We supply plants that make aerated concrete. After steam curing, the wire-cut layers of a cake stick together, and they have to be parted before packing.
We want a travelling overhead separator that parts these layers one joint at a time.

1. We need 12 machines a year, at a build cost of no more than EUR 120,000 each.
2. The cake is 4,800 mm long, 600 mm thick and 1,200 mm high. Its sides may bow by 5 mm. It stands on a plate 870 mm above the floor, on a car up to 4,600 mm long. Plate and car are no wider than the cake.
3. The machine must part any level joint from 200 mm above the plate to 200 mm below the cake's top, and open it by at least 5 mm across the whole thickness.
4. Up to 2,500 kg lies above the joint. A stuck joint holds with up to 150 kN more.
5. Mean pressure on the blocks must stay under 1.2 N/mm².
6. Cars stop within 20 mm sideways of the line, and now and then 100 mm aside. That must not damage a cake or need resetting by hand.
7. One joint may take 60 s, from raised above the cake to raised again.
8. The machine rests on two building beams: tops 4,700 mm above the floor, 7,630 mm between centrelines, 7,500 mm long. They may sag 10 mm.
9. It travels 3,000 mm across the cake line within 15 s, at least 200 mm above a standing cake.
10. Headroom is 8,200 mm. Total mass with rails is at most 15 t.
11. The supply is 380 V, three-phase, 50 Hz, with a connected load of up to 18.4 kW.
12. If power fails, nothing may drop, roll or let go.
13. Life is ten years in two shifts, or two million joints, in damp, gritty air at 5 to 40 °C.
14. Service places at height follow ISO 14122-3.

The designer's answer:

**What a stuck joint asks for**

The hardest case is a joint near the plate, with 2,500 kg (24.5 kN) above it and 150 kN of bond. The layers below must be held down while those above are pulled up, so I need two rows of grips, one on each side of the joint, each on its own frame.

Lifting one frame straight up also raises its own weight, about 2,700 kg or 26.5 kN: 201 kN in all. Two 80 mm cylinders at 120 bar give only 2 x 60 = 120 kN, so that layout needs four, kept in step. Instead I hinge the frames on the far side and push on the near side. The levers are 1,610 mm to the cylinders and 805 mm to the cake's middle. The need is 201 x 0.805 = 162 kN·m, and two cylinders give 120.6 x 1.61 = 194 kN·m. The hinge lies level with the joint, so the faces part without sliding. At 0.7° the far edge, 505 mm from the hinge, opens 6 mm. The 40 mm stroke reaches 1.4° for a joint that sticks.

**Seventy-two small grips instead of long bars**

A long pressing bar on each side needs few cylinders, but on a side bowed by 5 mm it bears on the proud places, and a 6 mm rubber facing cannot follow. I use 18 stations on each side of each frame, 280 mm apart. A 40 mm cylinder at 80 bar gives 10 kN. Its 80 mm stroke covers the 50 mm gap and 20 mm of stopping error.

Ordinary pads, 250 x 50 mm, press with 0.85 N/mm². The cake covers only 145 mm of each end pad, so those are 74 mm tall and press with 0.97 N/mm², or 1.15 at the 95 bar relief setting. Two 40 mm bars in bronze bushes take the splitting load off each piston rod.

**Frames that do not roll open**

Each row pushes its beam outward with 181 kN, 45 mm from the joint. The beams, 250 x 250 x 12 mm, have their centres 235 mm from it. End beams alone would hold them 190 mm off the line of force. Crossheads just beyond the last pads tie them within 13 mm of it.

With the end beams 650 mm further out, the bending moment at a crosshead is about 71 kN·m, or 87 N/mm². Each crosshead then carries about 200 kN on 50 x 75 mm, or 53 N/mm² before bending. The end beams push 190 mm off the line of force, so each also takes up to 110 x 0.19 - 200 x 0.0125 = 18 kN·m of bending. A bulkhead backs each crosshead foot inside the beam. Feet and bulkheads are welded right through because of the two million cycles.

**Hanging the head without swing**

The head with its legs weighs about 7,650 kg. On 3 m of rope it would swing 0.295 x √(3/9.81) = 0.16 m after a stop, too much beside a cake. So two columns, 200 x 250 x 10 mm, are bolted to the lower frame and slide through the trolley. Rollers guide them lengthwise and bronze shoes guide them across. The drive's 14 kN peak on 12.8 t gives 1.1 m/s²; with the head low, that puts 33 kN on a lower shoe, about 10 N/mm².

Two cylinders, 100/56 mm with 1,700 mm stroke, pull upward: 5,391 mm² x 12 N/mm² = 64.7 kN each, 129 kN together. Head and payload need 100 kN. Counterbalance valves hold the head without power. The lowering side is relieved at 20 bar, or 31 kN, less than the trolley's 48 kN, so it cannot lift the trolley off its rails.

The cylinders stand within the cake's length, so one passes in front of the cake and the other behind. The price is some twist in the head. A flow divider with 3% error would leave one end 51 mm low after a full stroke; a cross shaft with two pinions on racks keeps the ends level instead.

**Finding the joint and the cake**

End pads start 8 mm from the joint, and the building beams may sag 10 mm. Height measured from the trolley could put a pad across the joint. So a sliding leg at each end stands on the floor, and an encoder on the left one reads the head's height. The columns pick the legs up for the last 335 mm of lift.

Six sloped guides stand 5 mm proud of the open pads. With the travel brake off, they steer the head over a cake that stands aside.

**Crossing the hall**

Box girders, 400 x 250 mm, join two carriages with a 2,400 mm wheelbase. With 3,000 mm of travel and room for the stops, the rails are 6,800 mm long. A 3 kW motor through 80:1 turns two 315 mm wheels at 295 mm/s. Starting at 0.3 m/s² takes 3.8 kN, and rolling about 1.3 kN. The drive gives 8.9 kN. The driven wheels grip with about 7.5 kN, if they carry half the weight at a friction of 0.12.

A crash carries ½ x 12,800 x 0.295² = 557 J, taken by two 800 J buffers.

**One pump, and the way to the jaws**

Seventy-two electric actuators would strain the cost aim, so a single 15 kW pump feeds every cylinder. Its 62 l/min raises the head at 96 mm/s and closes 36 jaws at 23 mm/s. Pilot check valves keep the grip when the pump stops.

Six hoses serve each end: two for the lift cylinder, and four that hang in a loop to pipes on the column. Header pipes along the beams feed each clamp through two short hoses. Power and stop signals come through enclosed conductor rails.

**What twelve a year allows**

Girders, beams, columns and legs are sawn S355 hollow section, butt-welded where they pass 6 m; brackets and lugs are cut plate. Neither needs tooling. The jaw guides are the exception: 72 x 12 = 864 a year pays for a pattern, so they are ductile iron castings with machined soles and bores. Wheels and axles are turned from 42CrMo4, shrunk on and keyed. Cylinders, gearmotor, bearings, rollers, valves and electrics are bought.

**Building and reaching it**

The frames are fitted with jaws, stacked and pinned; then columns, hangers and legs go on. On site the trolley comes down over the columns onto its rails. The buffer plates hook under the rail heads, so they slide on before the end stops are welded. A worn pad comes off with two screws.

**Check against the brief**

- Volume and cost: not costed; parts and hours at 12 a year have yet to be priced against the EUR 120,000. Stock sections, cut plate, one pump and standard cylinders serve the aim.
- Joint range: met, from 100 mm above the plate; the upper pads need 82 mm of block above the joint.
- Opening: met. With the cake 20 mm off line, the far edge opens 5.9 mm at 0.7°, before the pads give, and about 12 mm at full stroke.
- Payload and 150 kN bond: to be tested. The cylinders suffice, but the pads need a mean friction of 174.5/360 = 0.48 on dusty block. The frames and pads also give, so I estimate 120 kN at 0.7° and the full 150 kN only further into the stroke.
- Pressure: not shown. At the relief setting it is 1.15 N/mm² if the cake is centred lengthwise and 1.19 if it stands 5 mm off; further off, one end's pads cover too little of it. The brief sets no lengthwise tolerance, so I must ask the buyer for one; beyond 5 mm, the end pads must be taller or the relief set lower.
- Cakes 100 mm aside: to be tested, since the guides must push the trolley and its gearbox. They leave the cake up to 45 mm off centre, where one row would need 50 + 45 = 95 mm of its 80 mm stroke, so the controls, not yet programmed, must keep the travel brake off until the jaws have closed, letting the row that touches first push the head over. Both pushes also drag the feet of the standing legs across the floor, so the test must show that the cake bears it unharmed.
- 60 s a joint: about 52 s for the lowest joint, before ramps and valve delays; to be tested.
- Beams and travel: met. 3,000 mm takes about 11 s, with the frames some 220 mm above the cake even on sagging beams. The legs hang lower and pass outside the cake's ends, with their toes just under it.
- Headroom: met, 7,280 mm with the head raised.
- Mass: met. The assemblies add up to about 13.2 t, more than the 11.5 t estimated at first.
- Supply: met on the motors' ratings, 15 + 3 kW and under 0.4 kW for fan and controls.
- Power failure: to be tested. The spring brake, counterbalance valves and check valves all hold without power, but how long the check valves keep the full grip depends on their leakage.
- Life: to be tested, above all the welds at crossheads, end beams and clamp gussets. These first need a fatigue calculation, and thicker walls where it fails: at a bulkhead's weld the beam sees 87 x 113/125 = 79 N/mm² with each joint, and class 80 of EN 1993-1-9 leaves no safety factor there at two million cycles. Wear in damp grit at 5 to 40 °C is open too: the bushes have wipers and the rollers seals, but the racks lie bare.
- ISO 14122-3: missed. The walkway's own rails and toe boards are high enough. On 1,120 mm posts the rear handrail stands 1,146 mm above the walkway and the end rails 1,110 mm; posts of 1,070 mm would leave them 4 and 40 mm short of 1,100. The long toe boards start 4 mm below the top of the walkway's plates, so they are 110 mm high and stand 106 mm, where 100 mm boards would miss the 100 mm asked. But the front and ends of the deck have no railing, nor has the walkway's inner side beyond the deck, where only the girder, 396 mm high, stands before an open well. There is no fixed way up to the walkway. Because a fitter could fall about 5 m, before release the deck needs railings at its front and ends, and the walkway one along that inner side and a stair or fixed ladder with a self-closing gate. These railings and the way up have yet to be laid out around the hoses and the hall, and add cost. The model lacks both.

design.py (build123d, millimetres) builds the pieces and their assembly, and ends with product, the parts list, where each made piece names the folder of its shop programs. Its other words: bodies: what moves as one, the first standing still; joins: how the copies of a body hold; joints: a tree, each at 0 in the pose drawn; stops: copies that meet at the end of a range; loops: pins that close a linkage; couples: gears, screws, belts and cables; cables: drawn only; order: each copy with the way it comes from, and how far; show: about six seconds of the product at work; stands: false if it is held, hung or bolted down; mounted: what a wall, door or bench holds; yearly: how many are made in a year; spec: the ratings, loads, sizes and flows of such a product; drives: what moves each axis; tools: tool points with their payload. Part 1 of 5:

FILE: design.py
"""Travelling hydraulic separator for aerated concrete: x along the cake, y across it, z up."""
import math
from collections import defaultdict, namedtuple

from build123d import *


Section = namedtuple("Section", "w h wall")
Ram = namedtuple("Ram", "bore rod stroke tube pin eye width neck base piston gland")
Thread = namedtuple("Thread", "d pitch")
Teeth = namedtuple("Teeth", "module count")
Pipe = namedtuple("Pipe", "bench tube ports")

X, Y, Z = Vector(1, 0, 0), Vector(0, 1, 0), Vector(0, 0, 1)
BOTH = (1, -1)
STANDING = (Align.CENTER, Align.CENTER, Align.MIN)
HANGING = (Align.CENTER, Align.CENTER, Align.MAX)

# Standards
CLEAR = {4: 4.5, 5: 5.5, 6: 6.6, 8: 9, 10: 11, 12: 13.5, 16: 17.5, 20: 22, 24: 26}  # ISO 273
HEXAGON = {6: (10, 4), 8: (13, 5.3), 10: (16, 6.4), 12: (18, 7.5), 16: (24, 10), 20: (30, 12.5), 24: (36, 15)}  # ISO 4017: flats, height
SOCKET = {4: (7, 3), 5: (8.5, 4), 6: (10, 5), 8: (13, 6), 10: (16, 8), 12: (18, 10)}  # ISO 4762: head, key
G14, G12, G34 = Thread(13.2, 1.337), Thread(21, 1.814), Thread(26.4, 1.814)  # pipe threads 1/4, 1/2 and 3/4, ISO 228
# Hose ends and plugs seal on the port's face with a captive ring to ISO 1179-2, which is left out
SENSOR_THREAD, ROLLER_THREAD, GLAND_THREAD = Thread(18, 1), Thread(24, 1.5), Thread(25, 1.5)
PORT_DEPTH, STUD_LENGTH, OIL_WAY = 17, 12, 24.5
WASHER = (17, 30, 3)  # ISO 7089, M16
# Bolts are grade 8.8, and every bolt, set screw, stud and bar end goes in with medium threadlocker
SHAFT_D, SHAFT_PLAY = 60, 0.08
KEY_W, KEY_H, KEY_L, KEY_SUNK, KEY_OVER = 18, 11, 63, 7, 4.4  # DIN 6885
HUB_L = 80
STOCK_L = 6000  # longer sections are butt-welded near their ends
KEY_FROM_END = 38
WELD_BEVEL, WELD_LAND = 45, 2  # edges that are welded right through, to ISO 9692-1; each groove is capped with a fillet

# The work: a cake on its side plate, on a car up to 4600 long, so that the feet pass under its ends
CAKE, BED_Z, COURSE = (4800, 600, 1200), 870, 300

# Head: two open frames round the cake, mirrored about the joint; the lower one is carried, and the upper one tilts up from it
JOINT_Z = 1870
FRAME_GAP = 110  # joint to each frame
BEAM, END_BEAM, UPPER_END_BEAM = Section(250, 250, 12), Section(200, 250, 12), Section(200, 250, 8)
BEAM_L, BEAM_Y, CAP_T = 6750, 590, 10  # depth of the head
BEAM_Z = FRAME_GAP + BEAM.h / 2
BEAM_IN, BEAM_FACE, BEAM_BACK = BEAM_Y - BEAM.w / 2, BEAM_Y + BEAM.w / 2, FRAME_GAP + BEAM.h
BEAM_END_L, BEAM_END_X = (BEAM_L - STOCK_L) / 2, (BEAM_L + STOCK_L) / 4
END_BEAM_X, SPLIT_X, SEAT_T = 3210, 2680, 30
CROSSHEAD, CROSSHEAD_X = (50, 90, 1370), 2560  # ties the beams in line with the jaws, beyond the last pad
CROSSHEAD_FOOT, CROSSHEAD_RELIEF, CROSSHEAD_RAMP, CROSSHEAD_BLEND = 180, 15, 45, 150  # each foot is welded right through, its root gouged from the second side, under a 10 mm fillet, toes ground
BULKHEAD_T, BULKHEAD_PLAY, BULKHEAD_HOLE = 12, 1.5, 60  # inside each beam, it keeps the section square under the crosshead's pull
CAKE_GUIDE_X, CAKE_GUIDE_T = (-1680, 0, 1680), 25  # with the brake off, they steer the head over a cake that stands aside
DOUBLER = (220, 190, 20)
HINGE_Y = 805  # hinges on the far side
LUG_T, HINGE_EYE_T, HINGE_R, HINGE_ROOT = 25, 30, 55, (142, 242)
LUG_REACH = HINGE_Y - BEAM_FACE - DOUBLER[2]
SPLIT_LUG_X = 33
SPLIT_FORK_W = 2 * SPLIT_LUG_X + LUG_T
THRUST_WASHER = (40.5, 70, 5)  # two locate the right hinge; the left one floats
SPLIT_PIN_Z = 220  # above and below the joint
SPLIT_ANGLE, SPLIT_WORK = 1.4, 0.7  # the whole stroke, for a joint that sticks; the gap sensors end a usual split
HINGE_BUSH_D, HINGE_BUSH_PRESS, VENT_D = 50, 0.09, 10
GREASE_WAY, GREASE_GROOVE, GREASE_TAPPED = 5, (42, 3), 8  # an M6 nipple to DIN 71412 A feeds a ring groove in each hinge bush
GREASE_NIPPLE_D = 6  # thread, major diameter
GREASE_NIPPLE_DEEP = 5.5  # length of the thread
GREASE_NIPPLE_AF = 7  # hexagon, across flats
GREASE_NIPPLE_BODY = 3  # height of the hexagon
GREASE_NIPPLE_ANGLE = 0  # the head's lean from the thread's axis
GREASE_NIPPLE_Z = 3  # height at which the head's axis leaves the thread's
GREASE_NIPPLE_OUT = 0  # along the head's axis to its foot
GREASE_NIPPLE_HEAD = 6.5  # diameter of the head's bead, which the coupler grips
KEEPER, KEEPER_HOLES, KEEPER_BITE = (30, 70, 6), [(17, 22), (17, -22)], 5
PIN_PLAY, PIN_GROOVE, PIN_GROOVE_DEPTH, PIN_NOSE = 0.22, 6.5, 5.3, 14

# Cylinders: bores and strokes
CLAMP_RAM = Ram(40, 25, 80, 55, 16, 36, 16, 32, 25, 40, 60)
SPLIT_RAM = Ram(80, 45, 40, 95, 40, 80, 30, 70, 40, 60, 85)
LIFT_RAM = Ram(100, 56, 1700, 120, 50, 110, 33, 80, 50, 110, 130)
LIFT_UP, LIFT_DOWN = 800, 900

# The lift rods pass beside the cake, the right one before it and the left one behind
LIFT_LUG_T, LIFT_LUG_R, LIFT_LUG_REACH, LIFT_GAP = 15, 55, 80, 35
LIFT_FORK_W, LIFT_LUG_Y = LIFT_GAP + 2 * LIFT_LUG_T, (LIFT_GAP + LIFT_LUG_T) / 2
LIFT_X, LIFT_Y = 2280, BEAM_IN - SEAT_T - LIFT_FORK_W / 2
# A hanger of two lugs reaches from each rod's pin over the crossheads and down to the lower beam
HANGER = [(200, -150), (335, -150), (335, -645), (705, -645), (705, -445), (480, LIFT_LUG_R)]
HANGER_PIN_Z, HANGER_THROAT, HANGER_STAY, HANGER_STAY_AT = 310, 40, (50, LIFT_GAP, 160), (380, -45)
HANGER_SEAT, HANGER_SEAT_X = (120, 200), (405, 635)
HANGER_BOLTS = [(30 * a, 60 * b) for a in BOTH for b in BOTH]

# Clamp stations; heights are from the joint
STATIONS, PITCH = 18, 280
STATION_X = [(k - (STATIONS - 1) / 2) * PITCH for k in range(STATIONS)]
ROW_Z, JAW_WORK = 45, 50
JAW_GAP = CAKE[1] + 2 * JAW_WORK
CAKE_GUIDE_PROUD = 5  # of the open pads, so that these pass the cake's edge
CAKE_GUIDE_REACH = BEAM_IN - JAW_GAP / 2 + CAKE_GUIDE_PROUD
PAD, PAD_PLATE, JAW = (250, 50, 6), (260, 60, 10), (260, 60, 32)  # a worn pad comes off with its plate
END_PAD, END_PAD_PLATE = (PAD[0], 74, PAD[2]), (PAD_PLATE[0], 80, PAD_PLATE[2])  # taller, since the cake covers only part of their length
PAD_BOLTS = [(46 * a, 0) for a in BOTH]
JAW_BACK = JAW_GAP / 2 + PAD[2] + PAD_PLATE[2] + JAW[2]
JAW_THREAD, JAW_STUD, JAW_TAPPED, JAW_DRILLED = 16, 20, 23, 26.5
BAR_D, BAR_L, BAR_X, BAR_PLAY = 40, 305, 92, 0.2
GUIDE_L, GUIDE_W, GUIDE_RING, GUIDE_NECK, GUIDE_BASE, GUIDE_SEAT = 140, 260, 80, 44, 20, 17
GUIDE_Y, GUIDE_H = 550, FRAME_GAP - ROW_Z
GUIDE_BORE, GUIDE_BUSH_PRESS = 50, 0.06
GUIDE_BOLTS = [(38 * a, 50 * b) for a in BOTH for b in BOTH]
SPOT_FACE = 20
FORK_W, FORK_L, FORK_PIN, FORK_SLOT, FORK_SLOT_L, FORK_Y = 45, 108, 22, 24, 54, BEAM_FACE + 115
GUSSET_T, GUSSET_TOP, GUSSET_REACH = 20, 290, FORK_Y - FORK_W / 2 - BEAM_FACE
GUSSET_HEEL, GUSSET_THROAT = (60, 10), 22  # the heel takes the fork's pull round the beam's corner; an 8 mm fillet runs all round
NIPPLE_X, NIPPLE_AT, NIPPLE_H = 42, 60, 29  # the clamp cylinder's two hose tails

# Pipework: seamless hydraulic tube to EN 10305-4, with cutting-ring fittings to ISO 8434-1
PIPE_D, PIPE_WALL, PIPE_PITCH, PIPE_STAND = 28, 3, 50, 38
UNION_L, UNION_NUT, UNION_GRIP, UNION_BORE = 30, 41, 18, 19
CLAMP_CAP_H, SINGLE_BOLTS = 22, (24, -24)
HEADER_L, BRANCH_X, BRANCH_BORE, BOSS_D, BOSS_H = 4960, 50, 6, 22, 30
HEADER_CLAMP_X = [4 * PITCH * k for k in range(-2, 3)]
UPPER_HEADER_Y, LOWER_HEADER_Z = -635, 320
DROP_X, DROP_CLAMP_Z, DROP_Z, DROP_L = (-3155, -3230), (155, 320), 190, 350
COLUMN_PIPE_Z, COLUMN_CLAMP_Z = (2850, 5300), (2945, 4185, 4550, 5200)
COLUMN_PIPE_L = COLUMN_PIPE_Z[1] - COLUMN_PIPE_Z[0]
LINES = [(k - 1.5) * PIPE_PITCH for k in range(4)]  # each column's lines: clamps open, clamps shut, split shut, split open
OIL_BLOCK, OIL_CROSS_Z, OIL_BOLTS = (200, 80, 80), 35, [(50, 26), (-50, -26)]
SMALL_END_L, SMALL_STUD, HOSE_END_L, ELBOW_H, ELBOW_L = 42, 10, 80, 60, 80
GUARD_L, GUARD_H, GUARD_T, GUARD_Y, GUARD_Z = 255, 210, 8, -685, 185
CLAMP_HOSE, SPLIT_HOSE, MAIN_HOSE, RETURN_HOSE = 13, 16, 28, 36  # SAE 100R17: DN6, 10, 19 and 25, which bend to 50, 65, 120 and 150
MAIN_BORE, DUCT_CABLE = 15, 17
LANE, LANE_X, LANE_Y, LANE_SHIFT = 30, 130, 150, 330  # hoses lie side by side on the deck, and swing clear of the pinions
LOOP_X, LOOP_Z = 3550, 4760  # the hanging loop that gives the lift its slack
SADDLE, SADDLE_BOLTS = (165, 30, 40), (71, -71)  # holds the four hoses of a loop
HOSE_REST = (SADDLE[1], 100, SADDLE[0])
HOSE_SILL, HOSE_SILL_L, HOSE_RAMP = Section(20, 10, 1.5), 6 * LANE, 400  # its round corners keep the hoses off the deck's cut edge

# Columns and legs
COLUMN, LEG = Section(200, 250, 10), Section(200, 250, 12)
COLUMN_X, COLUMN_Z = 2955, (1520, 6460)
COLUMN_L = COLUMN_Z[1] - COLUMN_Z[0]
COLUMN_VENT, LEG_VENT = (30, 2485), (-70, 2825)  # x from the tube's middle, z
TRACK, TRACK_X = (50, 40), 2905  # bright drawn flat, EN 10278 h11
COLUMN_FOOT = (240, 420, 20)
FLANGE = (580, 200, 25)
FLANGE_BOLTS = [(a * y, b * 60) for a in BOTH for y in (195, 255) for b in BOTH]
DOWELS, DOWEL_D, DOWEL_L = [(225, 0), (-225, 0)], 16, 50
LEG_X, LEG_L = 2715, 3600
FOOT_X, FOOT_W, FOOT_T = (-340, 120), 400, 30
BRACKET_Z = (2080, 3470)
BRACKET_BASE = (180, 320, 15)
BRACKET_BOLTS = [(65 * a, 135 * b) for a in BOTH for b in BOTH]
RIB_Z, RIB_T, RIB_REACH = 85, 20, 285
ROLLER_PLATE = (190, 2 * RIB_Z - RIB_T, 25)
ROLLER_D, ROLLER_FLANGE, ROLLER_L, ROLLER_Y, ROLLER_PLAY, FLANGE_PLAY = 62, 80, 46, 180, 0.2, 2  # their noses clear the rails' 6 mm fillet welds
ROLLER_X = [a * (TRACK[0] + ROLLER_D + ROLLER_PLAY) / 2 for a in BOTH]
ROLLER_THROW, ROLLER_NUT_H = 2, 12  # each roller is turned up to its rail on an eccentric stud, and locked by a nut
SHOE, SHOE_PLAY, SHOE_BOLTS = (25, 12, 140), 0.2, (50, -50)  # bronze shoes bear the head's load in the line of travel
SHIM_T = ROLLER_Y - COLUMN.h / 2 - TRACK[1] - SHOE[1] - SHOE_PLAY
LEG_DROP = BRACKET_Z[0] - RIB_Z - RIB_T / 2 - COLUMN_Z[0]  # the head rises so far before the column's foot picks the leg up
LEG_STOP_L, LEG_STOP_X, LEG_STROKE = 130, 2800, LIFT_DOWN + 50  # the lift cylinders end their stroke first
LEG_SENSORS = [(-75, 220), (-20, 220), (75, 3320), (75, 3490)]  # y, z
CAKE_SENSOR, CAKE_SWITCH_NOSE = (0, 1640), 12  # in the right leg, level with the cake, and short enough for the crossheads to pass
SWITCH_PLATE, SWITCH_PLATE_BOLTS, LEAD_HOLE = (50, 85, 6), [(0, 32), (0, -32)], 32  # a switch comes off with its plate and plug
ENCODER_WHEEL_D, ENCODER_H, ENCODER_BOLTS = 95.5, 65, [(0, 60), (0, -60)]
SENSOR_BOLTS = [(0, 40), (0, -40)]
GAP_SENSOR_X = 3245
TOP_ANGLE, TOP_ANGLE_L, TOP_ANGLE_Z, TOP_ANGLE_BOLTS = Section(160, 100, 8), 110, 6430, [(35, 65), (-35, 65)]
TOP_SENSOR_AT, TARGET, TARGET_Z = 130, (50, 80, 8), 5300  # the sensor hangs under its bracket and looks down at the target

# Runway
RAIL, RAIL_WEB, RAIL_X, RAIL_TOP, TRAVEL = (60, 35), (20, 50), 3815, 4785, 3000
RAIL_FOOT = RAIL_TOP - RAIL[1] - RAIL_WEB[1]
OVERRUN, RAIL_OVER = 60, 700  # past each end of the travel: to the strikers, and from the wheel to the end of the rail
BUFFER_L, STRIKER, BUFFER_STOP = 130, (110, 110, 15), (160, 260, 25)
HOOK_GAP, HOOK_PLAY, HOOK_LIP, HOOK_W = 4, 12, 28, 150  # the buffer plates hook under the rail's head
FLAG, FLAG_T, FLAG_Y = [(0, -100), (235, -100), (235, 300), (185, 300), (185, -20), (0, -20)], 10, 765  # its tongue slows the trolley, its root is the final limit
LASER_PLATE, LASER_Y, TRAVEL_TARGET = (80, 120, 8), 1440, (110, 280, 6)
CONDUCTOR, CONDUCTOR_OUT, CONDUCTOR_Z, COLLECTOR_Y = (56, 3600, 88), 195, 5080, 600
CONDUCTOR_LUG, CONDUCTOR_LUG_T, CONDUCTOR_LUG_Y = (58, 58), 5, (-1700, 0, 1700)  # x and z of the bolt
CONDUCTOR_POST_W, CONDUCTOR_POST_T, COLLECTOR_DROP, TOW_ARM = 40, 15, 70, (95, 110, 8)

# Trolley
GIRDER, GIRDER_Y, GIRDER_Z = Section(250, 400, 8), 600, 5000
GIRDER_TOP, GIRDER_BOTTOM = GIRDER_Z + GIRDER.h / 2, GIRDER_Z - GIRDER.h / 2
GIRDER_IN, GIRDER_OUT = GIRDER_Y - GIRDER.w / 2, GIRDER_Y + GIRDER.w / 2
CARRIAGE_L, CARRIAGE_W, CARRIAGE_SIDE_T, CARRIAGE_T, CARRIAGE_FLOOR_L = 2960, 250, 12, 8, 2000
GIRDER_L = 2 * RAIL_X - CARRIAGE_W
GIRDER_END_L = (GIRDER_L - STOCK_L) / 2
CROSS, CROSS_X = Section(200, 400, 5), (-2085, 0, 2085)
END_PLATE = (300, GIRDER.h)
END_T, BUFFER_PLATE_T = 20, 20
BUFFER_Y = CARRIAGE_L / 2 + END_T + BUFFER_PLATE_T
BUFFER_BOLTS = [(85 * a, z) for a in BOTH for z in (-150, 0, 150)]
DECK = (2030, 1360, 8)
DECK_TOP = GIRDER_TOP + DECK[2]
TOE, TOE_Z = Section(80, 50, 5), 5175
OUTRIGGER, OUTRIGGER_L, OUTRIGGER_X = Section(120, 100, 4), 770, [1030 * k for k in range(-3, 4)]
WALK_EDGE, WALK_PLATE, WALK_SLIT = Section(60, 100, 4), (2100, 492, 4), 35  # a toe board is welded along each edge of the plates and carries it
WALK_L, WALK_Y = 3 * WALK_PLATE[0], GIRDER_IN + OUTRIGGER_L + WALK_EDGE.w / 2
HANDRAIL, POST, POST_L = Section(50, 30, 2), Section(40, 40, 4), 1120
END_RAIL_L, TOE_BOARD = 450, (3, 110)
KNEE_RAIL_H = (TOE_BOARD[1] + POST_L) / 2  # midway between toe board and handrail, ISO 14122-3
PORTAL, PORTAL_Y, PORTAL_Z = Section(150, 150, 8), 610, 5915
PORTAL_GUSSET = (165, 250, 10)
LIFT_TOP_Z = PORTAL_Z - PORTAL.h / 2 - LIFT_LUG_REACH
LIFT_PIN_Z = JOINT_Z + HANGER_PIN_Z
CHEEK_X, CHEEK_T = 3080, 20
CHEEK_L = GIRDER_L / 2 - CHEEK_X
CHEEK = [(0, -460), (40, -460), (220, -180), (CHEEK_L, -180), (CHEEK_L, 180), (320, 180), (50, 630), (0, 630)]
CHEEK_RIB_X = 3280
GUIDE_POST, GUIDE_POST_X, GUIDE_POST_Z = 50, 2780, (4830, 5580)  # the arms bridge from cheek to post
GUIDE_WALL_T, GUIDE_WALL_Z, WALL_GLAND = 10, (4830, 5180, 5400), (-250, 5290)  # foot, shoulder and top
ARM_X, ARM_H, ARM_Z, ARM_BOLT_X, ARM_BOLT_Z = (2757, 3150), 140, (4940, 5510), 3115, 38
ARM_BOLT_LEVELS = [z + a * ARM_BOLT_Z for z in ARM_Z for a in BOTH]
DUCT_D, DUCT_WALL, DUCT_L, DUCT_Y = 160, 3, 7860, -1620
DUCT_ARM, DUCT_BOLT_Y = (80, 15, 260), (-1420, -1320)
DUCT_Z = GIRDER_TOP + DUCT_ARM[1] / 2
BAND_X = [1160 * (k - 2.5) for k in range(6)]

# Travel drive
WHEEL_D, WHEEL_FLANGE, WHEEL_W, WHEEL_BORE, WHEEL_Y = 315, 345, 110, 65, 1200  # wheel sizes
TREAD_W, FLANGE_TAPER = RAIL[0] + 16, 3
AXLE_HUB_BORE, SHRINK = 59, 0.08  # wheels, hubs and joints are keyed and shrunk on, so that reversing does not work the keys
AXLE_HUB_SHRINK = 0.04  # this hub is thin over its keyway; it goes on at 100 C, which the lip seal bears
AXLE_Z = RAIL_TOP + WHEEL_D / 2
BEARING_D, BEARING_W, BEARING_RACE, BEARING_AT = 110, 34, 78, 65
HOUSING_D, HOUSING_FLANGE, HOUSING_T, HOUSING_H, HOUSING_SPIGOT, HOUSING_PCD = 140, 210, 16, 50, 61, 178
HOUSING_HOLE, BEARING_SEAT, BEARING_FLOAT = 140.5, BEARING_D + 0.03, 0.6  # G7: the housing slides over the bearing, and is lined up in its hole
SEAL_BORE, SEAL_D, SEAL_W = 80, 100, 10
COUPLING_D, COUPLING_HUB, COUPLING_T, COUPLING_PCD = 150, 95, 18, 126
AXLE_HUB_L, AXLE_HUB_STEP, AXLE_HUB_SCREW, AXLE_KEY_AT = 162, 86, 78, 165  # reaches into the housing
COUPLING_X = (190, 3550)  # flange faces at gearbox and wheel
CARDAN_CROSS, CARDAN_L, CARDAN_T = 85, 210, 12
TUBE_D, TUBE_WALL, STUB_SPIGOT, STUB_COLLAR, STUB_CONE = 88.9, 6, 40, 15, 70
LONG_STUB_L, SHORT_STUB_L = 230, HUB_L + STUB_COLLAR
# Each cardan shaft slides in its inner joint on a greased involute spline, basic rack to ISO 53
SPLINE, SPLINE_PLAY, SPLINE_RELIEF, SLIP = Teeth(1.25, 46), 0.1, (54, 15), 10
SPLINE_L, SLIDING_STUB_L = HUB_L - SPLINE_RELIEF[1], LONG_STUB_L - SLIP
DRIVE_TUBE_X = (COUPLING_X[0] + CARDAN_L - HUB_L + LONG_STUB_L, COUPLING_X[1] - CARDAN_L + HUB_L - SHORT_STUB_L)
GEAR_RATIO, GEAR_BACK, GEAR_TOP, GEAR_FOOT_T = 80, 140, 230, 20
GEAR_BOLTS = [(120 * a, z) for a in BOTH for z in (-130, 130)]
DRIVE_PLATE = (300, 460, 20)
MOTOR_L = 500

# Levelling shaft
MODULE, TEETH, BACKLASH, PINION_W = 5, 52, 0.8, 40
TOOTH_PITCH = math.pi * MODULE
RACK, RACK_GAPS, RACK_X = (40, 40), 118, 3025
RACK_L = RACK_GAPS * TOOTH_PITCH
PILLOW_H, PILLOW_BOLTS, PILLOW_FOOT, PILLOW_X = 69.8, 184, 25, 2920  # UCP212
PILLOW_SEAT, PILLOW_SEAT_Y = (100, 40, 520), 172
HOOD, HOOD_T, HOOD_Y = (290, 215, 220), 2, 440  # the guard over each pinion: width, height, depth
HOOD_FOOT, HOOD_BOLTS = 45, [(30, 25), (-30, 25)]
LEVEL_Y = COLUMN.h / 2 + RACK[1] - MODULE + MODULE * TEETH / 2
LEVEL_Z = GIRDER_TOP + PILLOW_SEAT[1] + PILLOW_H
LEVEL_END = RACK_X + PINION_W / 2
RACK_Z = LEVEL_Z - 55.5 * TOOTH_PITCH

# Power pack and cabinet
TANK, TANK_T, TANK_AT = (800, 800, 500), 4, (1000, -280)
TANK_RIM, TANK_OPENING, TANK_LID_T = (820, 820, 10), (700, 700), 10
FOAM_T, LID_GAP = 6, 4  # both lids come down on rings, and squeeze closed-cell NBR foam by a third
TANK_RING, CABINET_RING = (CLEAR[10], 20, LID_GAP), (CLEAR[6], 12, LID_GAP)
DRAIN, DRAIN_AT, DRAIN_HOLE = (50, 50, 15), (0, 280), 30
TANK_BOLTS = [(x, 375 * b) for x in (-375, -125, 125, 375) for b in BOTH]
SKID, SKID_X, SKID_BOLT_Y = (80, 15, 800), 350, (-100, 250)
STAND_H, STAND_T, STAND_Y = 205, 10, 380
TANK_Z = DECK_TOP + SKID[1] + STAND_H
LID_TOP = TANK[2] + TANK_RIM[2] + LID_GAP + TANK_LID_T  # above the tank's floor
RISER, RISER_L = Section(100, 100, 12), 320
PUMP_AT, PUMP_SHAFT_H, PUMP_FEET, PUMP_FOOT_AT, PUMP_FOOT_T = (230, -150), 160, (254, 254), 235, 22  # IEC 160L B35
MANIFOLD, MANIFOLD_AT = (140, 440, 250), (-330, -100)
MANIFOLD_BOLTS = [(x, 235 * b) for x in (5, 50) for b in BOTH]
VALVE_Y = {"lift": -165, "lower clamps": -55, "split": 55, "upper clamps": 165}
PORT_Y, PORT_Z = {"A": -25, "B": 25}, {-1: 135, 1: 60}  # A feeds cap sides and B rod sides; a row of ports for each end of the machine
FILTER_AT, FILTER_HOLE, FILTER_BOLTS = (-90, -120), 92, [(0, 72), (0, -72)]
BREATHER_AT, LEVEL_SWITCH_AT, SUCTION_AT, SUCTION_HOSE, SUCTION_HOLE = (-185, 200), (-185, 300), (-65, -310), 50, 62
COOLER, COOLER_AT = (235, 350, 410), (385, -505)
COOLER_STAND, COOLER_STAND_L = Section(100, 150, 8), 320
COOLER_BOLTS = [(138 * a, 120 * b) for a in BOTH for b in BOTH]
CABINET, CABINET_T, CABINET_AT = (700, 480, 330), 2, (-540, -440)
CABINET_RIM, CABINET_OPENING, CABINET_LID_T = (710, 490, 6), (650, 420), 3
CABINET_BOLTS = [(x, 224 * b) for x in range(-300, 301, 150) for b in BOTH] + [(339 * a, 75 * b) for a in BOTH for b in BOTH]
PANEL, PANEL_STAND = (630, 400, 4), 8
LUG_PALM, LUG_END = 2, (20, 0, 3.5)
WALL_EARTH, LID_EARTH, DECK_EARTH = (30, 90), (0, 140), (30, 330)  # from the cabinet's middle
PANEL_BOLTS = [(295 * a, 180 * b) for a in BOTH for b in BOTH]
AIR_HOLE, AIR_AT, AIR_BOX, AIR_SCREWS = 112, (120, 20), (150, 150, 30), 125  # filter fan and outlet
GLAND_X, GLAND_Z = (-240, -135, -60, -20, 100, 145, 185, 225, 265), 200  # each behind its terminal
STOP_BUTTON_AT = (-245, 280)  # x, z on the rear wall
BREAKER_SHAFT, HANDLE_HOLE, HANDLE_SCREWS = (8, 8, 345), 22.5, [(0, 24), (0, -24)]  # the main switch is worked and locked from outside
MODULES = {  # place on the panel, width, depth, height
    "Main breaker": ((-240, 0), 75, 130, 90), "Inverter": ((-135, 0), 110, 190, 150), "Pump starter": ((-40, 0), 55, 130, 110),
    "Fuse block": ((-170, -155), 180, 50, 70), "Earth block": ((60, -155), 90, 50, 50),
    "Power supply": ((30, 0), 60, 125, 115), "Safety relay": ((95, 0), 45, 100, 115), "Controller": ((205, 0), 150, 100, 80)}


# ---------------------------------------------------------------- features that pieces share
def at(point, z=Z, x=None):
    """The place at a point whose own z and x point as given."""
    return Location(Plane(origin=point, z_dir=z, x_dir=x))


def slant(degrees, start, toward):
    return start * math.cos(math.radians(degrees)) + toward * math.sin(math.radians(degrees))


def circle_of(d, count, start=0):
    return [tuple(slant(start + 360 * k / count, X, Y) * d / 2)[:2] for k in range(count)]


def shifted(points, by):
    return [(x + by[0], y + by[1]) for x, y in points]


def oblong(w, h):
    return [(-w / 2, -h / 2), (w / 2, -h / 2), (w / 2, h / 2), (-w / 2, h / 2)]


def boss(points, way, d, length, mode=Mode.ADD):
    with Locations(*[at(p, way) for p in points]):
        Cylinder(d / 2, length, align=STANDING, mode=mode)


def drill(points, way, d, depth):
    boss(points, way, d, depth, Mode.SUBTRACT)


def block(points, w, d, h, mode=Mode.ADD):
    with Locations(*points):
        Box(w, d, h, align=STANDING, mode=mode)


def hexagon(places, flats, height, mode=Mode.ADD):
    with BuildSketch(*places) as outline:
        RegularPolygon(flats / 2, 6, major_radius=False)
    extrude(outline.sketch, height, mode=mode)


def prism(outline, length, plane=Plane.XY, mode=Mode.ADD):
    """An outline, extruded evenly to both sides of its plane."""
    with BuildSketch(plane) as face:
        Polygon(*outline, align=None)
    extrude(face.sketch, length / 2, both=True, mode=mode)


def hollow_bar(size, length, plane=Plane.YZ):
    """Rectangular hollow section to EN 10219, centred on the plane."""
    with BuildSketch(plane) as section:
        RectangleRounded(size.w, size.h, 2 * size.wall)
        RectangleRounded(size.w - 2 * size.wall, size.h - 2 * size.wall, size.wall, mode=Mode.SUBTRACT)
    extrude(section.sketch, length / 2, both=True)


def spin(profile, mode=Mode.ADD):
    """Revolves (radius, z) points about z."""
    with BuildSketch(Plane.XZ) as half:
        Polygon(*profile, align=None)
    revolve(half.sketch, Axis.Z, mode=mode)


def broken(profile, size=1):
    """An anticlockwise (radius, z) profile with a lead-in chamfer on each square outside corner."""
    points, out = [Vector(p) for p in profile], []
    for before, here, after in zip(points[-1:] + points, points, points[1:] + points[:1]):
        come, go = (here - before).normalized(), (after - here).normalized()
        cut = here.X > 0 and come.cross(go).Z > 0.99 and min((here - before).length, (after - here).length) > 1.5 * size
        out += [here - come * size, here + go * size] if cut else [here]
    return [(p.X, p.Y) for p in out]


def sleeve(bore, d, z0, z1):
    return [(bore / 2, z0), (d / 2, z0), (d / 2, z1), (bore / 2, z1)]


def groove(floor, z, width):
    with BuildSketch(Plane.XY.offset(z)) as ring:
        Circle(floor)
        Circle(floor / 2, mode=Mode.SUBTRACT)
    extrude(ring.sketch, width, mode=Mode.SUBTRACT)


def double_bevel(point, out):
    """Bevels a plate about z = 0 from both faces, along the straight edge through the point that faces out."""
    for side in BOTH:
        split(bisect_by=Plane(Vector(point) + Z * side * WELD_LAND / 2, z_dir=-slant(WELD_BEVEL, Z * side, out)))


def shaft_keyway(z, d=SHAFT_D):
    with BuildSketch(Plane((d / 2 - KEY_SUNK, 0, z), x_dir=Z, z_dir=X)) as slot:
        SlotOverall(KEY_L, KEY_W)
    extrude(slot.sketch, KEY_SUNK + 1, mode=Mode.SUBTRACT)


def hub_keyway(z0, z1, d=SHAFT_D):
    reach = d / 2 + KEY_OVER
    block([(reach / 2, 0, z0)], reach, KEY_W, z1 - z0, Mode.SUBTRACT)


def gap_flank(teeth, backlash, height, side):
    """A point on the involute flank of the tooth gap that lies on +x, so many modules above the pitch circle."""
    pitch_r = teeth.module * teeth.count / 2
    radius = pitch_r + height * teeth.module
    roll = math.acos(pitch_r * math.cos(PRESSURE_ANGLE) / radius)
    half = (math.pi * teeth.module / 2 + backlash) / (2 * pitch_r) + math.tan(roll) - roll - math.tan(PRESSURE_ANGLE) + PRESSURE_ANGLE
    return radius * math.cos(half), side * radius * math.sin(half)


def tooth_gaps(teeth, backlash, root=-1.25, top=1.25):
    """All the gaps of a wheel or spline that has a tooth on +x."""
    flanks = [[gap_flank(teeth, backlash, root + (top - root) * k / 5, side) for k in range(6)] for side in BOTH]
    with BuildSketch() as gap:
        with BuildLine():
            for flank in flanks:
                Spline(*flank)
            for end in (0, -1):
                Line(flanks[0][end], flanks[1][end])
        make_face()
    with BuildSketch() as gaps:
        with PolarLocations(0, teeth.count, 180 / teeth.count):
            add(gap.sketch)
    return gaps.sketch


def plate(outline, thickness, *holes):
    """Cut plate about z = 0; each set of holes is (diameter, points)."""
    with BuildPart() as part:
        with BuildSketch():
            Polygon(*outline, align=None)
            for d, points in holes:
                with Locations(*points):
                    Circle(d / 2, mode=Mode.SUBTRACT)
        extrude(amount=thickness / 2, both=True)
    return part.part


def panel(size, *holes):
    return plate(oblong(*size[:2]), size[2], *holes)


def rim(size, opening, d, points):
    with BuildPart() as part:
        with BuildSketch():
            RectangleRounded(*size[:2], 5)
            if opening:
                RectangleRounded(*opening, 10, mode=Mode.SUBTRACT)
            with Locations(*points):
                Circle(d / 2, mode=Mode.SUBTRACT)
        extrude(amount=size[2] / 2, both=True)
    return part.part


def box_length(size, length):
    with BuildPart() as part:
        hollow_bar(size, length)
    return part.part


def flat_bar(w, h, length, d=0, holes=()):
    """Bar along x, with upright holes on its middle line."""
    with BuildPart() as part:
        Box(length, w, h)
        if holes:
            drill([(x, 0, h / 2) for x in holes], -Z, d, h)
    return part.part


def drilled_block(size, d, holes):
    """Sawn from flat bar; it hangs under z = 0."""
    with BuildPart() as part:
        Box(*size, align=HANGING)
        drill(holes, -Z, d, size[2])
    return part.part


def round_tube(d, wall, length):
    with BuildPart() as part:
        with BuildSketch(Plane.YZ):
            Circle(d / 2)
            Circle(d / 2 - wall, mode=Mode.SUBTRACT)
        extrude(amount=length / 2, both=True)
    return part.part


def turned(profile):
    with BuildPart() as part:
        spin(profile)
    return part.part


# ---------------------------------------------------------------- runway
RAIL_L = 2 * (WHEEL_Y + RAIL_OVER) + TRAVEL


def make_runway_rail():
    return flat_bar(*RAIL, STOCK_L)


def make_rail_end():
    return flat_bar(*RAIL, (RAIL_L - STOCK_L) / 2)


def make_rail_web():
    return flat_bar(*RAIL_WEB, RAIL_L / 2)


def make_buffer_stop():
    base, height, t = BUFFER_STOP
    return plate([(0, 0), (base, 0), (base, 30), (40, height), (0, height)], t)


def make_striker():
    return panel(STRIKER)


def make_travel_target():
    return panel(TRAVEL_TARGET)


POST_BOLT = (CONDUCTOR_OUT + CONDUCTOR_LUG[0], CONDUCTOR_Z + CONDUCTOR_LUG[1] - RAIL_FOOT)
SOCKET_AT = (POST_BOLT[0], 200)


def make_conductor_post():
    """From the middle of the rail's foot; its toe passes under the hooks."""
    (x, z), root, half = POST_BOLT, RAIL_WEB[0] / 2, CONDUCTOR_POST_W / 2
    outline = [(root, 0), (x + half, 0), (x + half, z + half), (x - half, z + half), (x - half, 50), (130, 50), (95, 13), (root, 13)]
    return plate(outline, CONDUCTOR_POST_T, (8, [POST_BOLT]), (6, shifted(SENSOR_BOLTS, SOCKET_AT)))


def make_switch_flag():
    return plate(FLAG, FLAG_T)


# ---------------------------------------------------------------- trolley frame
def make_girder():
    return box_length(GIRDER, STOCK_L)


def make_girder_end():
    return box_length(GIRDER, GIRDER_END_L)


def make_cross_member():
    return box_length(CROSS, 2 * GIRDER_IN)


def make_carriage_side():
    axles = [(a * WHEEL_Y, AXLE_Z - GIRDER_Z) for a in BOTH]
    bolts = [p for axle in axles for p in shifted(circle_of(HOUSING_PCD, 6), axle)]
    return panel((CARRIAGE_L, GIRDER.h - 2 * CARRIAGE_T, CARRIAGE_SIDE_T), (HOUSING_HOLE, axles), (12, bolts))


def make_carriage_top():
    return panel((CARRIAGE_L, CARRIAGE_W, CARRIAGE_T), (8, [(y, 0) for y in DUCT_BOLT_Y]))


def make_carriage_floor():
    return panel((CARRIAGE_FLOOR_L, CARRIAGE_W, CARRIAGE_T))


def make_carriage_end():
    return panel((*END_PLATE, END_T), (16, BUFFER_BOLTS), (30, [(0, 0)]))


def make_buffer_plate():
    first, *rest = oblong(*END_PLATE)
    neck, slot, lip = RAIL_WEB[0] / 2 + HOOK_PLAY, RAIL[0] / 2 + HOOK_PLAY, RAIL_TOP - RAIL[1] - HOOK_GAP - GIRDER_Z
    hook = [(slot, first[1]), (slot, lip), (neck, lip), (neck, lip - HOOK_LIP), (HOOK_W / 2, lip - HOOK_LIP), (HOOK_W / 2, first[1])]
    outline = [first, *[(-x, z) for x, z in hook[::-1]], *hook, *rest]
    return plate(outline, BUFFER_PLATE_T, (CLEAR[16], BUFFER_BOLTS), (16, [(0, 0)]))


def make_tow_arm():
    return panel(TOW_ARM, (CLEAR[6], shifted(SENSOR_BOLTS, (CONDUCTOR_OUT - (CARRIAGE_W + TOW_ARM[0]) / 2, 0))))


def make_laser_plate():
    return panel(LASER_PLATE, (6, SENSOR_BOLTS))


def make_hose_sill():
    return box_length(HOSE_SILL, HOSE_SILL_L)


def make_left_deck():
    return panel(DECK, (6, shifted([*PANEL_BOLTS, DECK_EARTH], (CABINET_AT[0] + DECK[0] / 2, CABINET_AT[1]))))


def make_right_deck():
    bolts = [(a * SKID_X, y) for a in BOTH for y in SKID_BOLT_Y]
    return panel(DECK, (8, shifted(bolts, (TANK_AT[0] - DECK[0] / 2, TANK_AT[1]))))


def angle_bar(size, length):
    w, h, t = size
    prism([(0, 0), (w, 0), (w, t), (t, t), (t, h), (0, h)], length, Plane.YZ)


def make_toe_angle():
    with BuildPart() as toe:
        angle_bar(TOE, GIRDER_L / 2)
    return toe.part


def make_outrigger():
    return box_length(OUTRIGGER, OUTRIGGER_L)


def make_walkway_edge():
    return box_length(WALK_EDGE, WALK_L / 2)


def make_walkway_plate():
    return panel(WALK_PLATE)


def make_handrail_post():
    return box_length(POST, POST_L)


def make_handrail():
    return box_length(HANDRAIL, WALK_L / 2)


def make_end_rail():
    return box_length(POST, END_RAIL_L)


def make_toe_board():
    return flat_bar(*TOE_BOARD, WALK_L / 2)


def make_end_board():
    return flat_bar(*TOE_BOARD, END_RAIL_L + POST.w - TOE_BOARD[0])


def mitre(end, way):
    """Cuts a bar at 45 degrees through x = end; its top side is the long one."""
    split(bisect_by=Plane((end, 0, 0), z_dir=(-way, 0, 1)))


def make_portal_post():
    length = PORTAL_Z - GIRDER_TOP
    with BuildPart() as post:
        hollow_bar(PORTAL, length + PORTAL.h, Plane.YZ.offset((length + PORTAL.h) / 2))
        mitre(length, 1)
    return post.part


def make_portal_beam():
    with BuildPart() as beam:
        hollow_bar(PORTAL, 2 * (PORTAL_Y + PORTAL.h))
        for way in BOTH:
            mitre(way * PORTAL_Y, way)
    return beam.part


def make_portal_gusset():
    w, h, t = PORTAL_GUSSET
    return plate([(15, 0), (w, 0), (w, 50), (25, h), (0, h), (0, 15)], t)


def keeper_holes(pin):
    return shifted(KEEPER_HOLES, (pin / 2 - KEEPER_BITE, 0))


def eye_plate(pin, radius, t, outline, throat=0):
    """Pin at the origin; the outline runs from under the eye round to its top, and may have a throat at its second corner."""
    with BuildPart() as part:
        with BuildSketch() as face:
            with BuildLine():
                Polyline((0, -radius), *outline, (0, radius))
                ThreePointArc((0, radius), (-radius, 0), (0, -radius))
            make_face()
            if throat:
                fillet(face.vertices().sort_by_distance((*outline[1], 0))[0], throat)
            Circle(pin / 2, mode=Mode.SUBTRACT)
        extrude(amount=t / 2, both=True)
        chamfer(part.edges().filter_by(GeomType.CIRCLE).sort_by(SortBy.RADIUS)[:2], 1)
        drill([(x, y, t / 2) for x, y in keeper_holes(pin)], -Z, 8, t)
    return part.part


def make_portal_lug():
    return eye_plate(LIFT_RAM.pin, LIFT_LUG_R, LIFT_LUG_T, [(LIFT_LUG_REACH, a * (2 * PORTAL.wall - PORTAL.w / 2)) for a in BOTH])


def make_guide_cheek():
    return plate(CHEEK, CHEEK_T, (20, [(ARM_BOLT_X - CHEEK_X, z - GIRDER_Z) for z in ARM_BOLT_LEVELS]))


def make_guide_wall():
    """Spans the girders; its rear shoulder passes under the levelling shaft and the hoses."""
    foot, shoulder, top = GUIDE_WALL_Z
    outline = [(-GIRDER_IN, foot), (GIRDER_IN, foot), (GIRDER_IN, shoulder), (ROLLER_Y + 20, shoulder), (ROLLER_Y + 10, top),
               (-ROLLER_Y - 10, top), (-GIRDER_IN, shoulder)]
    return plate(shifted(outline, (0, -foot)), GUIDE_WALL_T, (GLAND_THREAD.d, shifted([WALL_GLAND], (0, -foot))))


def make_guide_post():
    return flat_bar(GUIDE_POST, GUIDE_POST, GUIDE_POST_Z[1] - GUIDE_POST_Z[0], 20, [z - sum(GUIDE_POST_Z) / 2 for z in ARM_BOLT_LEVELS])


def make_sensor_target():
    return panel(TARGET)


REST_TAPPED, REST_DRILLED = 14, 18


def make_hose_rest():
    with BuildPart() as rest:
        add(flat_bar(*HOSE_REST))
        for d, depth in ((8, REST_TAPPED), (6.8, REST_DRILLED)):
            drill([(x, 0, HOSE_REST[1] / 2) for x in SADDLE_BOLTS], -Z, d, depth)
    return rest.part


def make_cheek_rib():
    return panel((GIRDER_IN - ROLLER_Y, 340, 10))


def make_guide_arm():
    x0, x1 = (x - TRACK_X for x in ARM_X)
    outline = shifted(oblong(x1 - x0, ARM_H), ((x0 + x1) / 2, 0))
    bolts = [(x - TRACK_X, a * ARM_BOLT_Z) for x in (GUIDE_POST_X, ARM_BOLT_X) for a in BOTH]
    return plate(outline, ROLLER_PLATE[2], (ROLLER_THREAD.d, [(x, 0) for x in ROLLER_X]), (CLEAR[20], bolts), (CLEAR[6], [(0, z) for z in SHOE_BOLTS]))


def make_guide_shoe():
    return flat_bar(*SHOE, 6, SHOE_BOLTS)


def make_drive_plate():
    return panel(DRIVE_PLATE, (16, GEAR_BOLTS))


DRIVE_CHEEK = (WHEEL_Y - GEAR_BACK - DRIVE_PLATE[2] - GIRDER_OUT, 340, 15)
SWITCH_ANGLE, SWITCH_ANGLE_L, SWITCH_X = Section(80, 120, 8), 110, -3625
SWITCH_HOLES = [(a * 30, FLAG_Y - GIRDER_OUT) for a in BOTH]


def make_drive_cheek():
    return panel(DRIVE_CHEEK)


def make_switch_bracket():
    with BuildPart() as bracket:
        angle_bar(SWITCH_ANGLE, SWITCH_ANGLE_L)
        drill(SWITCH_HOLES, Z, SENSOR_THREAD.d, SWITCH_ANGLE.wall)
    return bracket.part


def make_cable_duct():
    return round_tube(DUCT_D, DUCT_WALL, 2 * BAND_X[-1])


def make_duct_end():
    return round_tube(DUCT_D, DUCT_WALL, DUCT_L / 2 - BAND_X[-1])


DUCT_ARM_Y = DUCT_Y + DUCT_D / 2 + DUCT_ARM[2] / 2


def make_duct_arm():
    return flat_bar(*DUCT_ARM, CLEAR[8], [y - DUCT_ARM_Y for y in DUCT_BOLT_Y])


# ---------------------------------------------------------------- travel drive
WHEEL = broken([(WHEEL_BORE / 2, -WHEEL_W / 2), (WHEEL_FLANGE / 2, -WHEEL_W / 2), (WHEEL_FLANGE / 2, WHEEL_W / 2), (WHEEL_BORE / 2, WHEEL_W / 2)])
JOURNAL, SHAFT_END = (SHAFT_D + 0.02) / 2, (SHAFT_D - SHAFT_PLAY) / 2  # radii: m6, e8
WHEEL_SEAT, JOINT_SEAT = ((d + SHRINK) / 2 for d in (WHEEL_BORE, SHAFT_D))  # radii: t6
HUB_SEAT = (AXLE_HUB_BORE + AXLE_HUB_SHRINK) / 2  # ground to suit its hub
COUPLING_BORE = 2 * JOURNAL - SHRINK  # S7 on the gearbox's m6 shaft
AXLE_END, DRIVE_END = BEARING_AT + BEARING_W + 1, -199
HUB_SEAT_END = -AXLE_END - 0.5
AXLE_MIDDLE = [(JOURNAL, -BEARING_AT), (WHEEL_SEAT, -BEARING_AT), (WHEEL_SEAT, WHEEL_W / 2),
               (37, WHEEL_W / 2), (37, BEARING_AT), (JOURNAL, BEARING_AT), (JOURNAL, AXLE_END), (0, AXLE_END)]
IDLER_AXLE = broken([(0, -AXLE_END), (JOURNAL, -AXLE_END), *AXLE_MIDDLE], 0.5)
DRIVE_AXLE = broken([(0, DRIVE_END), (HUB_SEAT, DRIVE_END), (HUB_SEAT, HUB_SEAT_END), (JOURNAL, -AXLE_END), *AXLE_MIDDLE], 0.5)
WHEEL_SPACER_L = BEARING_AT - WHEEL_W / 2 - 0.2
WHEEL_SPACER = broken(sleeve(WHEEL_BORE + 0.2, 76, 0, WHEEL_SPACER_L), 0.5)
UNDERCUT_W, UNDERCUT = 2, 0.3  # where the grinding wheel runs out
UNDERCUTS = [(JOURNAL, -BEARING_AT - UNDERCUT_W), (WHEEL_SEAT, WHEEL_W / 2 - UNDERCUT_W), (JOURNAL, BEARING_AT)]
HUB_UNDERCUT = (HUB_SEAT, HUB_SEAT_END - UNDERCUT_W)
BEARING_FLOOR = BEARING_AT + BEARING_W - CARRIAGE_W / 2 + BEARING_FLOAT
HOUSING = broken([(BEARING_SEAT / 2, -HOUSING_SPIGOT), (HOUSING_D / 2, -HOUSING_SPIGOT), (HOUSING_D / 2, 0), (HOUSING_FLANGE / 2, 0),
                  (HOUSING_FLANGE / 2, HOUSING_T), (HOUSING_D / 2, HOUSING_T), (HOUSING_D / 2, HOUSING_H), (SEAL_D / 2, HOUSING_H),
                  (SEAL_D / 2, BEARING_FLOOR), (BEARING_SEAT / 2, BEARING_FLOOR)])
COUPLING = broken([(COUPLING_BORE / 2, 0), (COUPLING_D / 2, 0), (COUPLING_D / 2, COUPLING_T), (COUPLING_HUB / 2, COUPLING_T),
                   (COUPLING_HUB / 2, HUB_L), (COUPLING_BORE / 2, HUB_L)])
AXLE_HUB_RECESS = (74, 60)
AXLE_HUB = broken([(AXLE_HUB_RECESS[0] / 2, 0), (COUPLING_D / 2, 0), (COUPLING_D / 2, COUPLING_T), (COUPLING_HUB / 2, COUPLING_T),
                   (COUPLING_HUB / 2, AXLE_HUB_STEP), (SEAL_BORE / 2, AXLE_HUB_STEP), (SEAL_BORE / 2, AXLE_HUB_L), (AXLE_HUB_BORE / 2, AXLE_HUB_L),
                   (AXLE_HUB_BORE / 2, AXLE_HUB_RECESS[1]), (AXLE_HUB_RECESS[0] / 2, AXLE_HUB_RECESS[1])])
SET_SCREW_AT, SET_SCREW_L = 58, 12


def stub_profile(length, radius, cone=0):
    spigot, collar = TUBE_D / 2 - TUBE_WALL - 0.15, length - STUB_COLLAR
    return broken([(0, 0), (radius, 0), (radius, collar - cone), (TUBE_D / 2, collar), (TUBE_D / 2, length),
                   (spigot, length), (spigot, length + STUB_SPIGOT), (0, length + STUB_SPIGOT)])


LONG_STUB, SHORT_STUB = stub_profile(SLIDING_STUB_L, SHAFT_D / 2, STUB_CONE), stub_profile(SHORT_STUB_L, JOINT_SEAT)
LEVEL_STUB = stub_profile(LONG_STUB_L, SHAFT_END)


def make_wheel():
    root, tip = TREAD_W / 2, TREAD_W / 2 + FLANGE_TAPER
    with BuildPart() as wheel:
        spin(WHEEL)
        spin([(WHEEL_D / 2, -root), (WHEEL_FLANGE / 2, -tip), (WHEEL_FLANGE / 2, tip), (WHEEL_D / 2, root)], Mode.SUBTRACT)  # the tread
        hub_keyway(-WHEEL_W / 2, WHEEL_W / 2, WHEEL_BORE)
    return wheel.part


def make_wheel_spacer():
    return turned(WHEEL_SPACER)


def wheel_axle(profile, undercuts, *hub_keys):
    with BuildPart() as part:
        spin(profile)
        for radius, z in undercuts:
            groove(2 * (radius - UNDERCUT), z, UNDERCUT_W)
        shaft_keyway(0, WHEEL_BORE)
        for z in hub_keys:
            shaft_keyway(z, AXLE_HUB_BORE)
    return part.part


def make_idler_axle():
    return wheel_axle(IDLER_AXLE, UNDERCUTS)

def make_drive_axle():
    return wheel_axle(DRIVE_AXLE, [HUB_UNDERCUT, *UNDERCUTS], -AXLE_KEY_AT)


def make_bearing_housing():
    with BuildPart() as housing:
        spin(HOUSING)
        drill(circle_of(HOUSING_PCD, 6), Z, CLEAR[12], HOUSING_T)
    return housing.part


def flanged_hub(profile, length, set_screw, bore=SHAFT_D):
    with BuildPart() as part:
        spin(profile)
        hub_keyway(0, length, bore)
        drill(circle_of(COUPLING_PCD, 4, 45), Z, 12, COUPLING_T)
        drill([(0, 0, set_screw)], X, 10, COUPLING_HUB)
    return part.part


def make_coupling_hub():
    return flanged_hub(COUPLING, HUB_L, SET_SCREW_AT)


def make_axle_hub():
    return flanged_hub(AXLE_HUB, AXLE_HUB_L, AXLE_HUB_SCREW, AXLE_HUB_BORE)


def stub(profile):
    with BuildPart() as part:
        spin(profile)
        shaft_keyway(KEY_FROM_END)
    return part.part


def make_long_stub():
    with BuildPart() as part:
        spin(LONG_STUB)
        groove(SPLINE_RELIEF[0], SPLINE_L, SPLINE_RELIEF[1])  # where the hob runs out
        extrude(tooth_gaps(SPLINE, SPLINE_PLAY), SPLINE_L, dir=Z, mode=Mode.SUBTRACT)
    return part.part


def make_short_stub():
    return stub(SHORT_STUB)


def make_drive_tube():
    return round_tube(TUBE_D, TUBE_WALL, DRIVE_TUBE_X[1] - DRIVE_TUBE_X[0])


# ---------------------------------------------------------------- levelling gear
PRESSURE_ANGLE = math.radians(20)
PINION = broken([(SHAFT_D / 2, 0), (MODULE * (TEETH + 2) / 2, 0), (MODULE * (TEETH + 2) / 2, PINION_W), (COUPLING_HUB / 2, PINION_W),
                 (COUPLING_HUB / 2, HUB_L), (SHAFT_D / 2, HUB_L)])


def make_level_stub():
    return stub(LEVEL_STUB)


def make_levelling_tube():
    return round_tube(TUBE_D, TUBE_WALL, 2 * (LEVEL_END - LONG_STUB_L))


def make_pinion():
    with BuildPart() as pinion:
        spin(PINION)
        extrude(tooth_gaps(Teeth(MODULE, TEETH), BACKLASH), PINION_W, dir=Z, mode=Mode.SUBTRACT)
        hub_keyway(0, HUB_L)
        drill([(0, 0, SET_SCREW_AT)], X, 10, COUPLING_HUB)
    return pinion.part


def make_rack():
    w, h = RACK
    tip, root = (TOOTH_PITCH / 4 + k * MODULE * math.tan(PRESSURE_ANGLE) for k in (1, -1.25))
    gap = [(-tip, h), (-root, h - 2.25 * MODULE), (root, h - 2.25 * MODULE), (tip, h)]
    teeth = [((k + 0.5) * TOOTH_PITCH + x, z) for k in range(RACK_GAPS) for x, z in gap]
    with BuildPart() as rack:
        prism([(0, 0), (RACK_L, 0), (RACK_L, h), *teeth[::-1], (0, h)], w, Plane.XZ)
    return rack.part


SADDLE_Y = LANE_Y + 3.5 * LANE + LANE_SHIFT


def make_pillow_seat():
    middle = PILLOW_SEAT_Y + PILLOW_SEAT[2] / 2
    with BuildPart() as seat:
        add(flat_bar(*PILLOW_SEAT, 16, [LEVEL_Y - middle + a * PILLOW_BOLTS / 2 for a in BOTH]))
        drill([(SADDLE_Y - middle + x, 0, PILLOW_SEAT[1] / 2) for x in SADDLE_BOLTS], -Z, 8, PILLOW_SEAT[1])
        drill([(HOOD_Y - middle + y, x, PILLOW_SEAT[1] / 2) for x, y in HOOD_BOLTS], -Z, 8, PILLOW_SEAT[1])
    return seat.part


def make_pinion_guard():
    """Its back lies on z = 0, with the roof folded up and the foot folded down."""
    (w, h, d), t = HOOD, HOOD_T
    with BuildPart() as guard:
        with BuildSketch(Plane.YZ) as section:
            Polygon((0, -HOOD_FOOT), (t, -HOOD_FOOT), (t, 0), (h, 0), (h, d), (h - t, d), (h - t, t), (0, t), align=None)
            for corners, radius in ((((t, 0), (h - t, t)), 1.25 * t), (((0, t), (h, 0)), 2.25 * t)):
                fillet([section.vertices().sort_by_distance((*p, 0))[0] for p in corners], radius)
        extrude(amount=w / 2, both=True)
        drill([(x, 0, -y) for x, y in HOOD_BOLTS], Y, CLEAR[8], t)
    return guard.part


def make_guard_cheek():
    return panel((HOOD[2], HOOD[1], HOOD_T))


# ---------------------------------------------------------------- columns and legs
def make_column():
    """Foot at z = 0, outer face toward +x."""
    with BuildPart() as part:
        hollow_bar(COLUMN, COLUMN_L, Plane.XY.offset(COLUMN_L / 2))
        drill([(COLUMN.w / 2, a * PIPE_PITCH, z - COLUMN_Z[0]) for z in COLUMN_CLAMP_Z for a in BOTH], -X, 8, COLUMN.wall)
        drill([(-COLUMN.w / 2, y, TOP_ANGLE_Z - z - COLUMN_Z[0]) for y, z in TOP_ANGLE_BOLTS], X, 8, COLUMN.wall)
        drill([(COLUMN_VENT[0], -COLUMN.h / 2, COLUMN_VENT[1] - COLUMN_Z[0])], Y, VENT_D, COLUMN.wall)
    return part.part


def make_guide_rail():
    return flat_bar(*TRACK, COLUMN_L)


def end_cap(tube, *holes):
    with BuildPart() as cap:
        with BuildSketch():
            RectangleRounded(tube.w - 6, tube.h - 6, 20)
            for d, points in holes:
                with Locations(*points):
                    Circle(d / 2, mode=Mode.SUBTRACT)
        extrude(amount=CAP_T / 2, both=True)
    return cap.part


def make_end_cap():
    return end_cap(BEAM)


def make_column_cap():
    return end_cap(COLUMN)


LEG_CABLE_HOLE = (-62, 0)


def make_leg_cap():
    return end_cap(LEG, (8, ENCODER_BOLTS), (GLAND_THREAD.d, [LEG_CABLE_HOLE]))


def make_column_foot():
    return panel(COLUMN_FOOT, (20, [(0, 0)]))  # the hole vents the column


def make_column_flange():
    return panel(FLANGE, (CLEAR[24], FLANGE_BOLTS), (DOWEL_D, DOWELS))


def make_column_seat():
    return panel((*FLANGE[:2], SEAT_T), (24, FLANGE_BOLTS), (DOWEL_D, DOWELS))


def make_leg_stop():
    return flat_bar(*TRACK, LEG_STOP_L)


def make_sensor_bracket():
    with BuildPart() as bracket:
        angle_bar(TOP_ANGLE, TOP_ANGLE_L)
        drill([(y, TOP_SENSOR_AT) for _, y in SENSOR_BOLTS], Z, 6, TOP_ANGLE.wall)
        drill([(x, 0, z) for x, z in TOP_ANGLE_BOLTS], Y, CLEAR[8], TOP_ANGLE.wall)
    return bracket.part


def leg(rear):
    """Foot at z = 0, cake side toward -x."""
    with BuildPart() as part:
        hollow_bar(LEG, LEG_L, Plane.XY.offset(LEG_L / 2))
        for side in BOTH:
            drill([(x, side * LEG.h / 2, level + z - FOOT_T) for level in BRACKET_Z for x, z in BRACKET_BOLTS], -Y * side, 12, LEG.wall)
        for y, z in leg_sensors(rear):
            drill([(-LEG.w / 2, rear * y, z - FOOT_T)], X, LEAD_HOLE, LEG.wall)
            drill([(-LEG.w / 2, *p) for p in shifted(SWITCH_PLATE_BOLTS, (rear * y, z - FOOT_T))], X, 6, LEG.wall)
        drill([(LEG_VENT[0], -LEG.h / 2, LEG_VENT[1] - FOOT_T)], Y, VENT_D, LEG.wall)
    return part.part


def leg_sensors(end):
    return [*LEG_SENSORS, CAKE_SENSOR] if end > 0 else LEG_SENSORS[:2]


def make_right_leg():
    return leg(1)


def make_left_leg():
    return leg(-1)


def make_switch_plate():
    return panel(SWITCH_PLATE, (SENSOR_THREAD.d, [(0, 0)]), (CLEAR[6], SWITCH_PLATE_BOLTS))


def make_foot():
    return panel((FOOT_X[1] - FOOT_X[0], FOOT_W, FOOT_T))


def make_bracket_base():
    return panel(BRACKET_BASE, (CLEAR[12], BRACKET_BOLTS))


RIB_ROOT = COLUMN.h / 2 + BRACKET_BASE[2]
RIB_H = ROLLER_Y + ROLLER_PLATE[2] - RIB_ROOT


def make_bracket_rib():
    half, clear = BRACKET_BASE[0] / 2, 30  # the arm clears the guide rail
    return plate([(-half, 0), (half, 0), (half + clear, clear), (RIB_REACH, clear), (RIB_REACH, RIB_H), (-30, RIB_H), (-half, 15)], RIB_T)


def make_bracket_web():
    return panel((RIB_H, ROLLER_PLATE[1], RIB_T))


def make_roller_plate():
    return panel(ROLLER_PLATE, (ROLLER_THREAD.d, [(x, 0) for x in ROLLER_X]))


# ---------------------------------------------------------------- head frames
JUNCTION_X = 3320


def head_beam(length, *holes):
    """Clamps toward -z; tapped holes are (points, way in, diameter)."""
    with BuildPart() as beam:
        hollow_bar(BEAM, length)
        for points, way, d in holes:
            drill(points, way, d, BEAM.wall)
    return beam.part


GUIDE_HOLES = ([(x + dx, BEAM_Y - GUIDE_Y + dy, -BEAM.h / 2) for x in STATION_X for dx, dy in GUIDE_BOLTS], Z, 12)
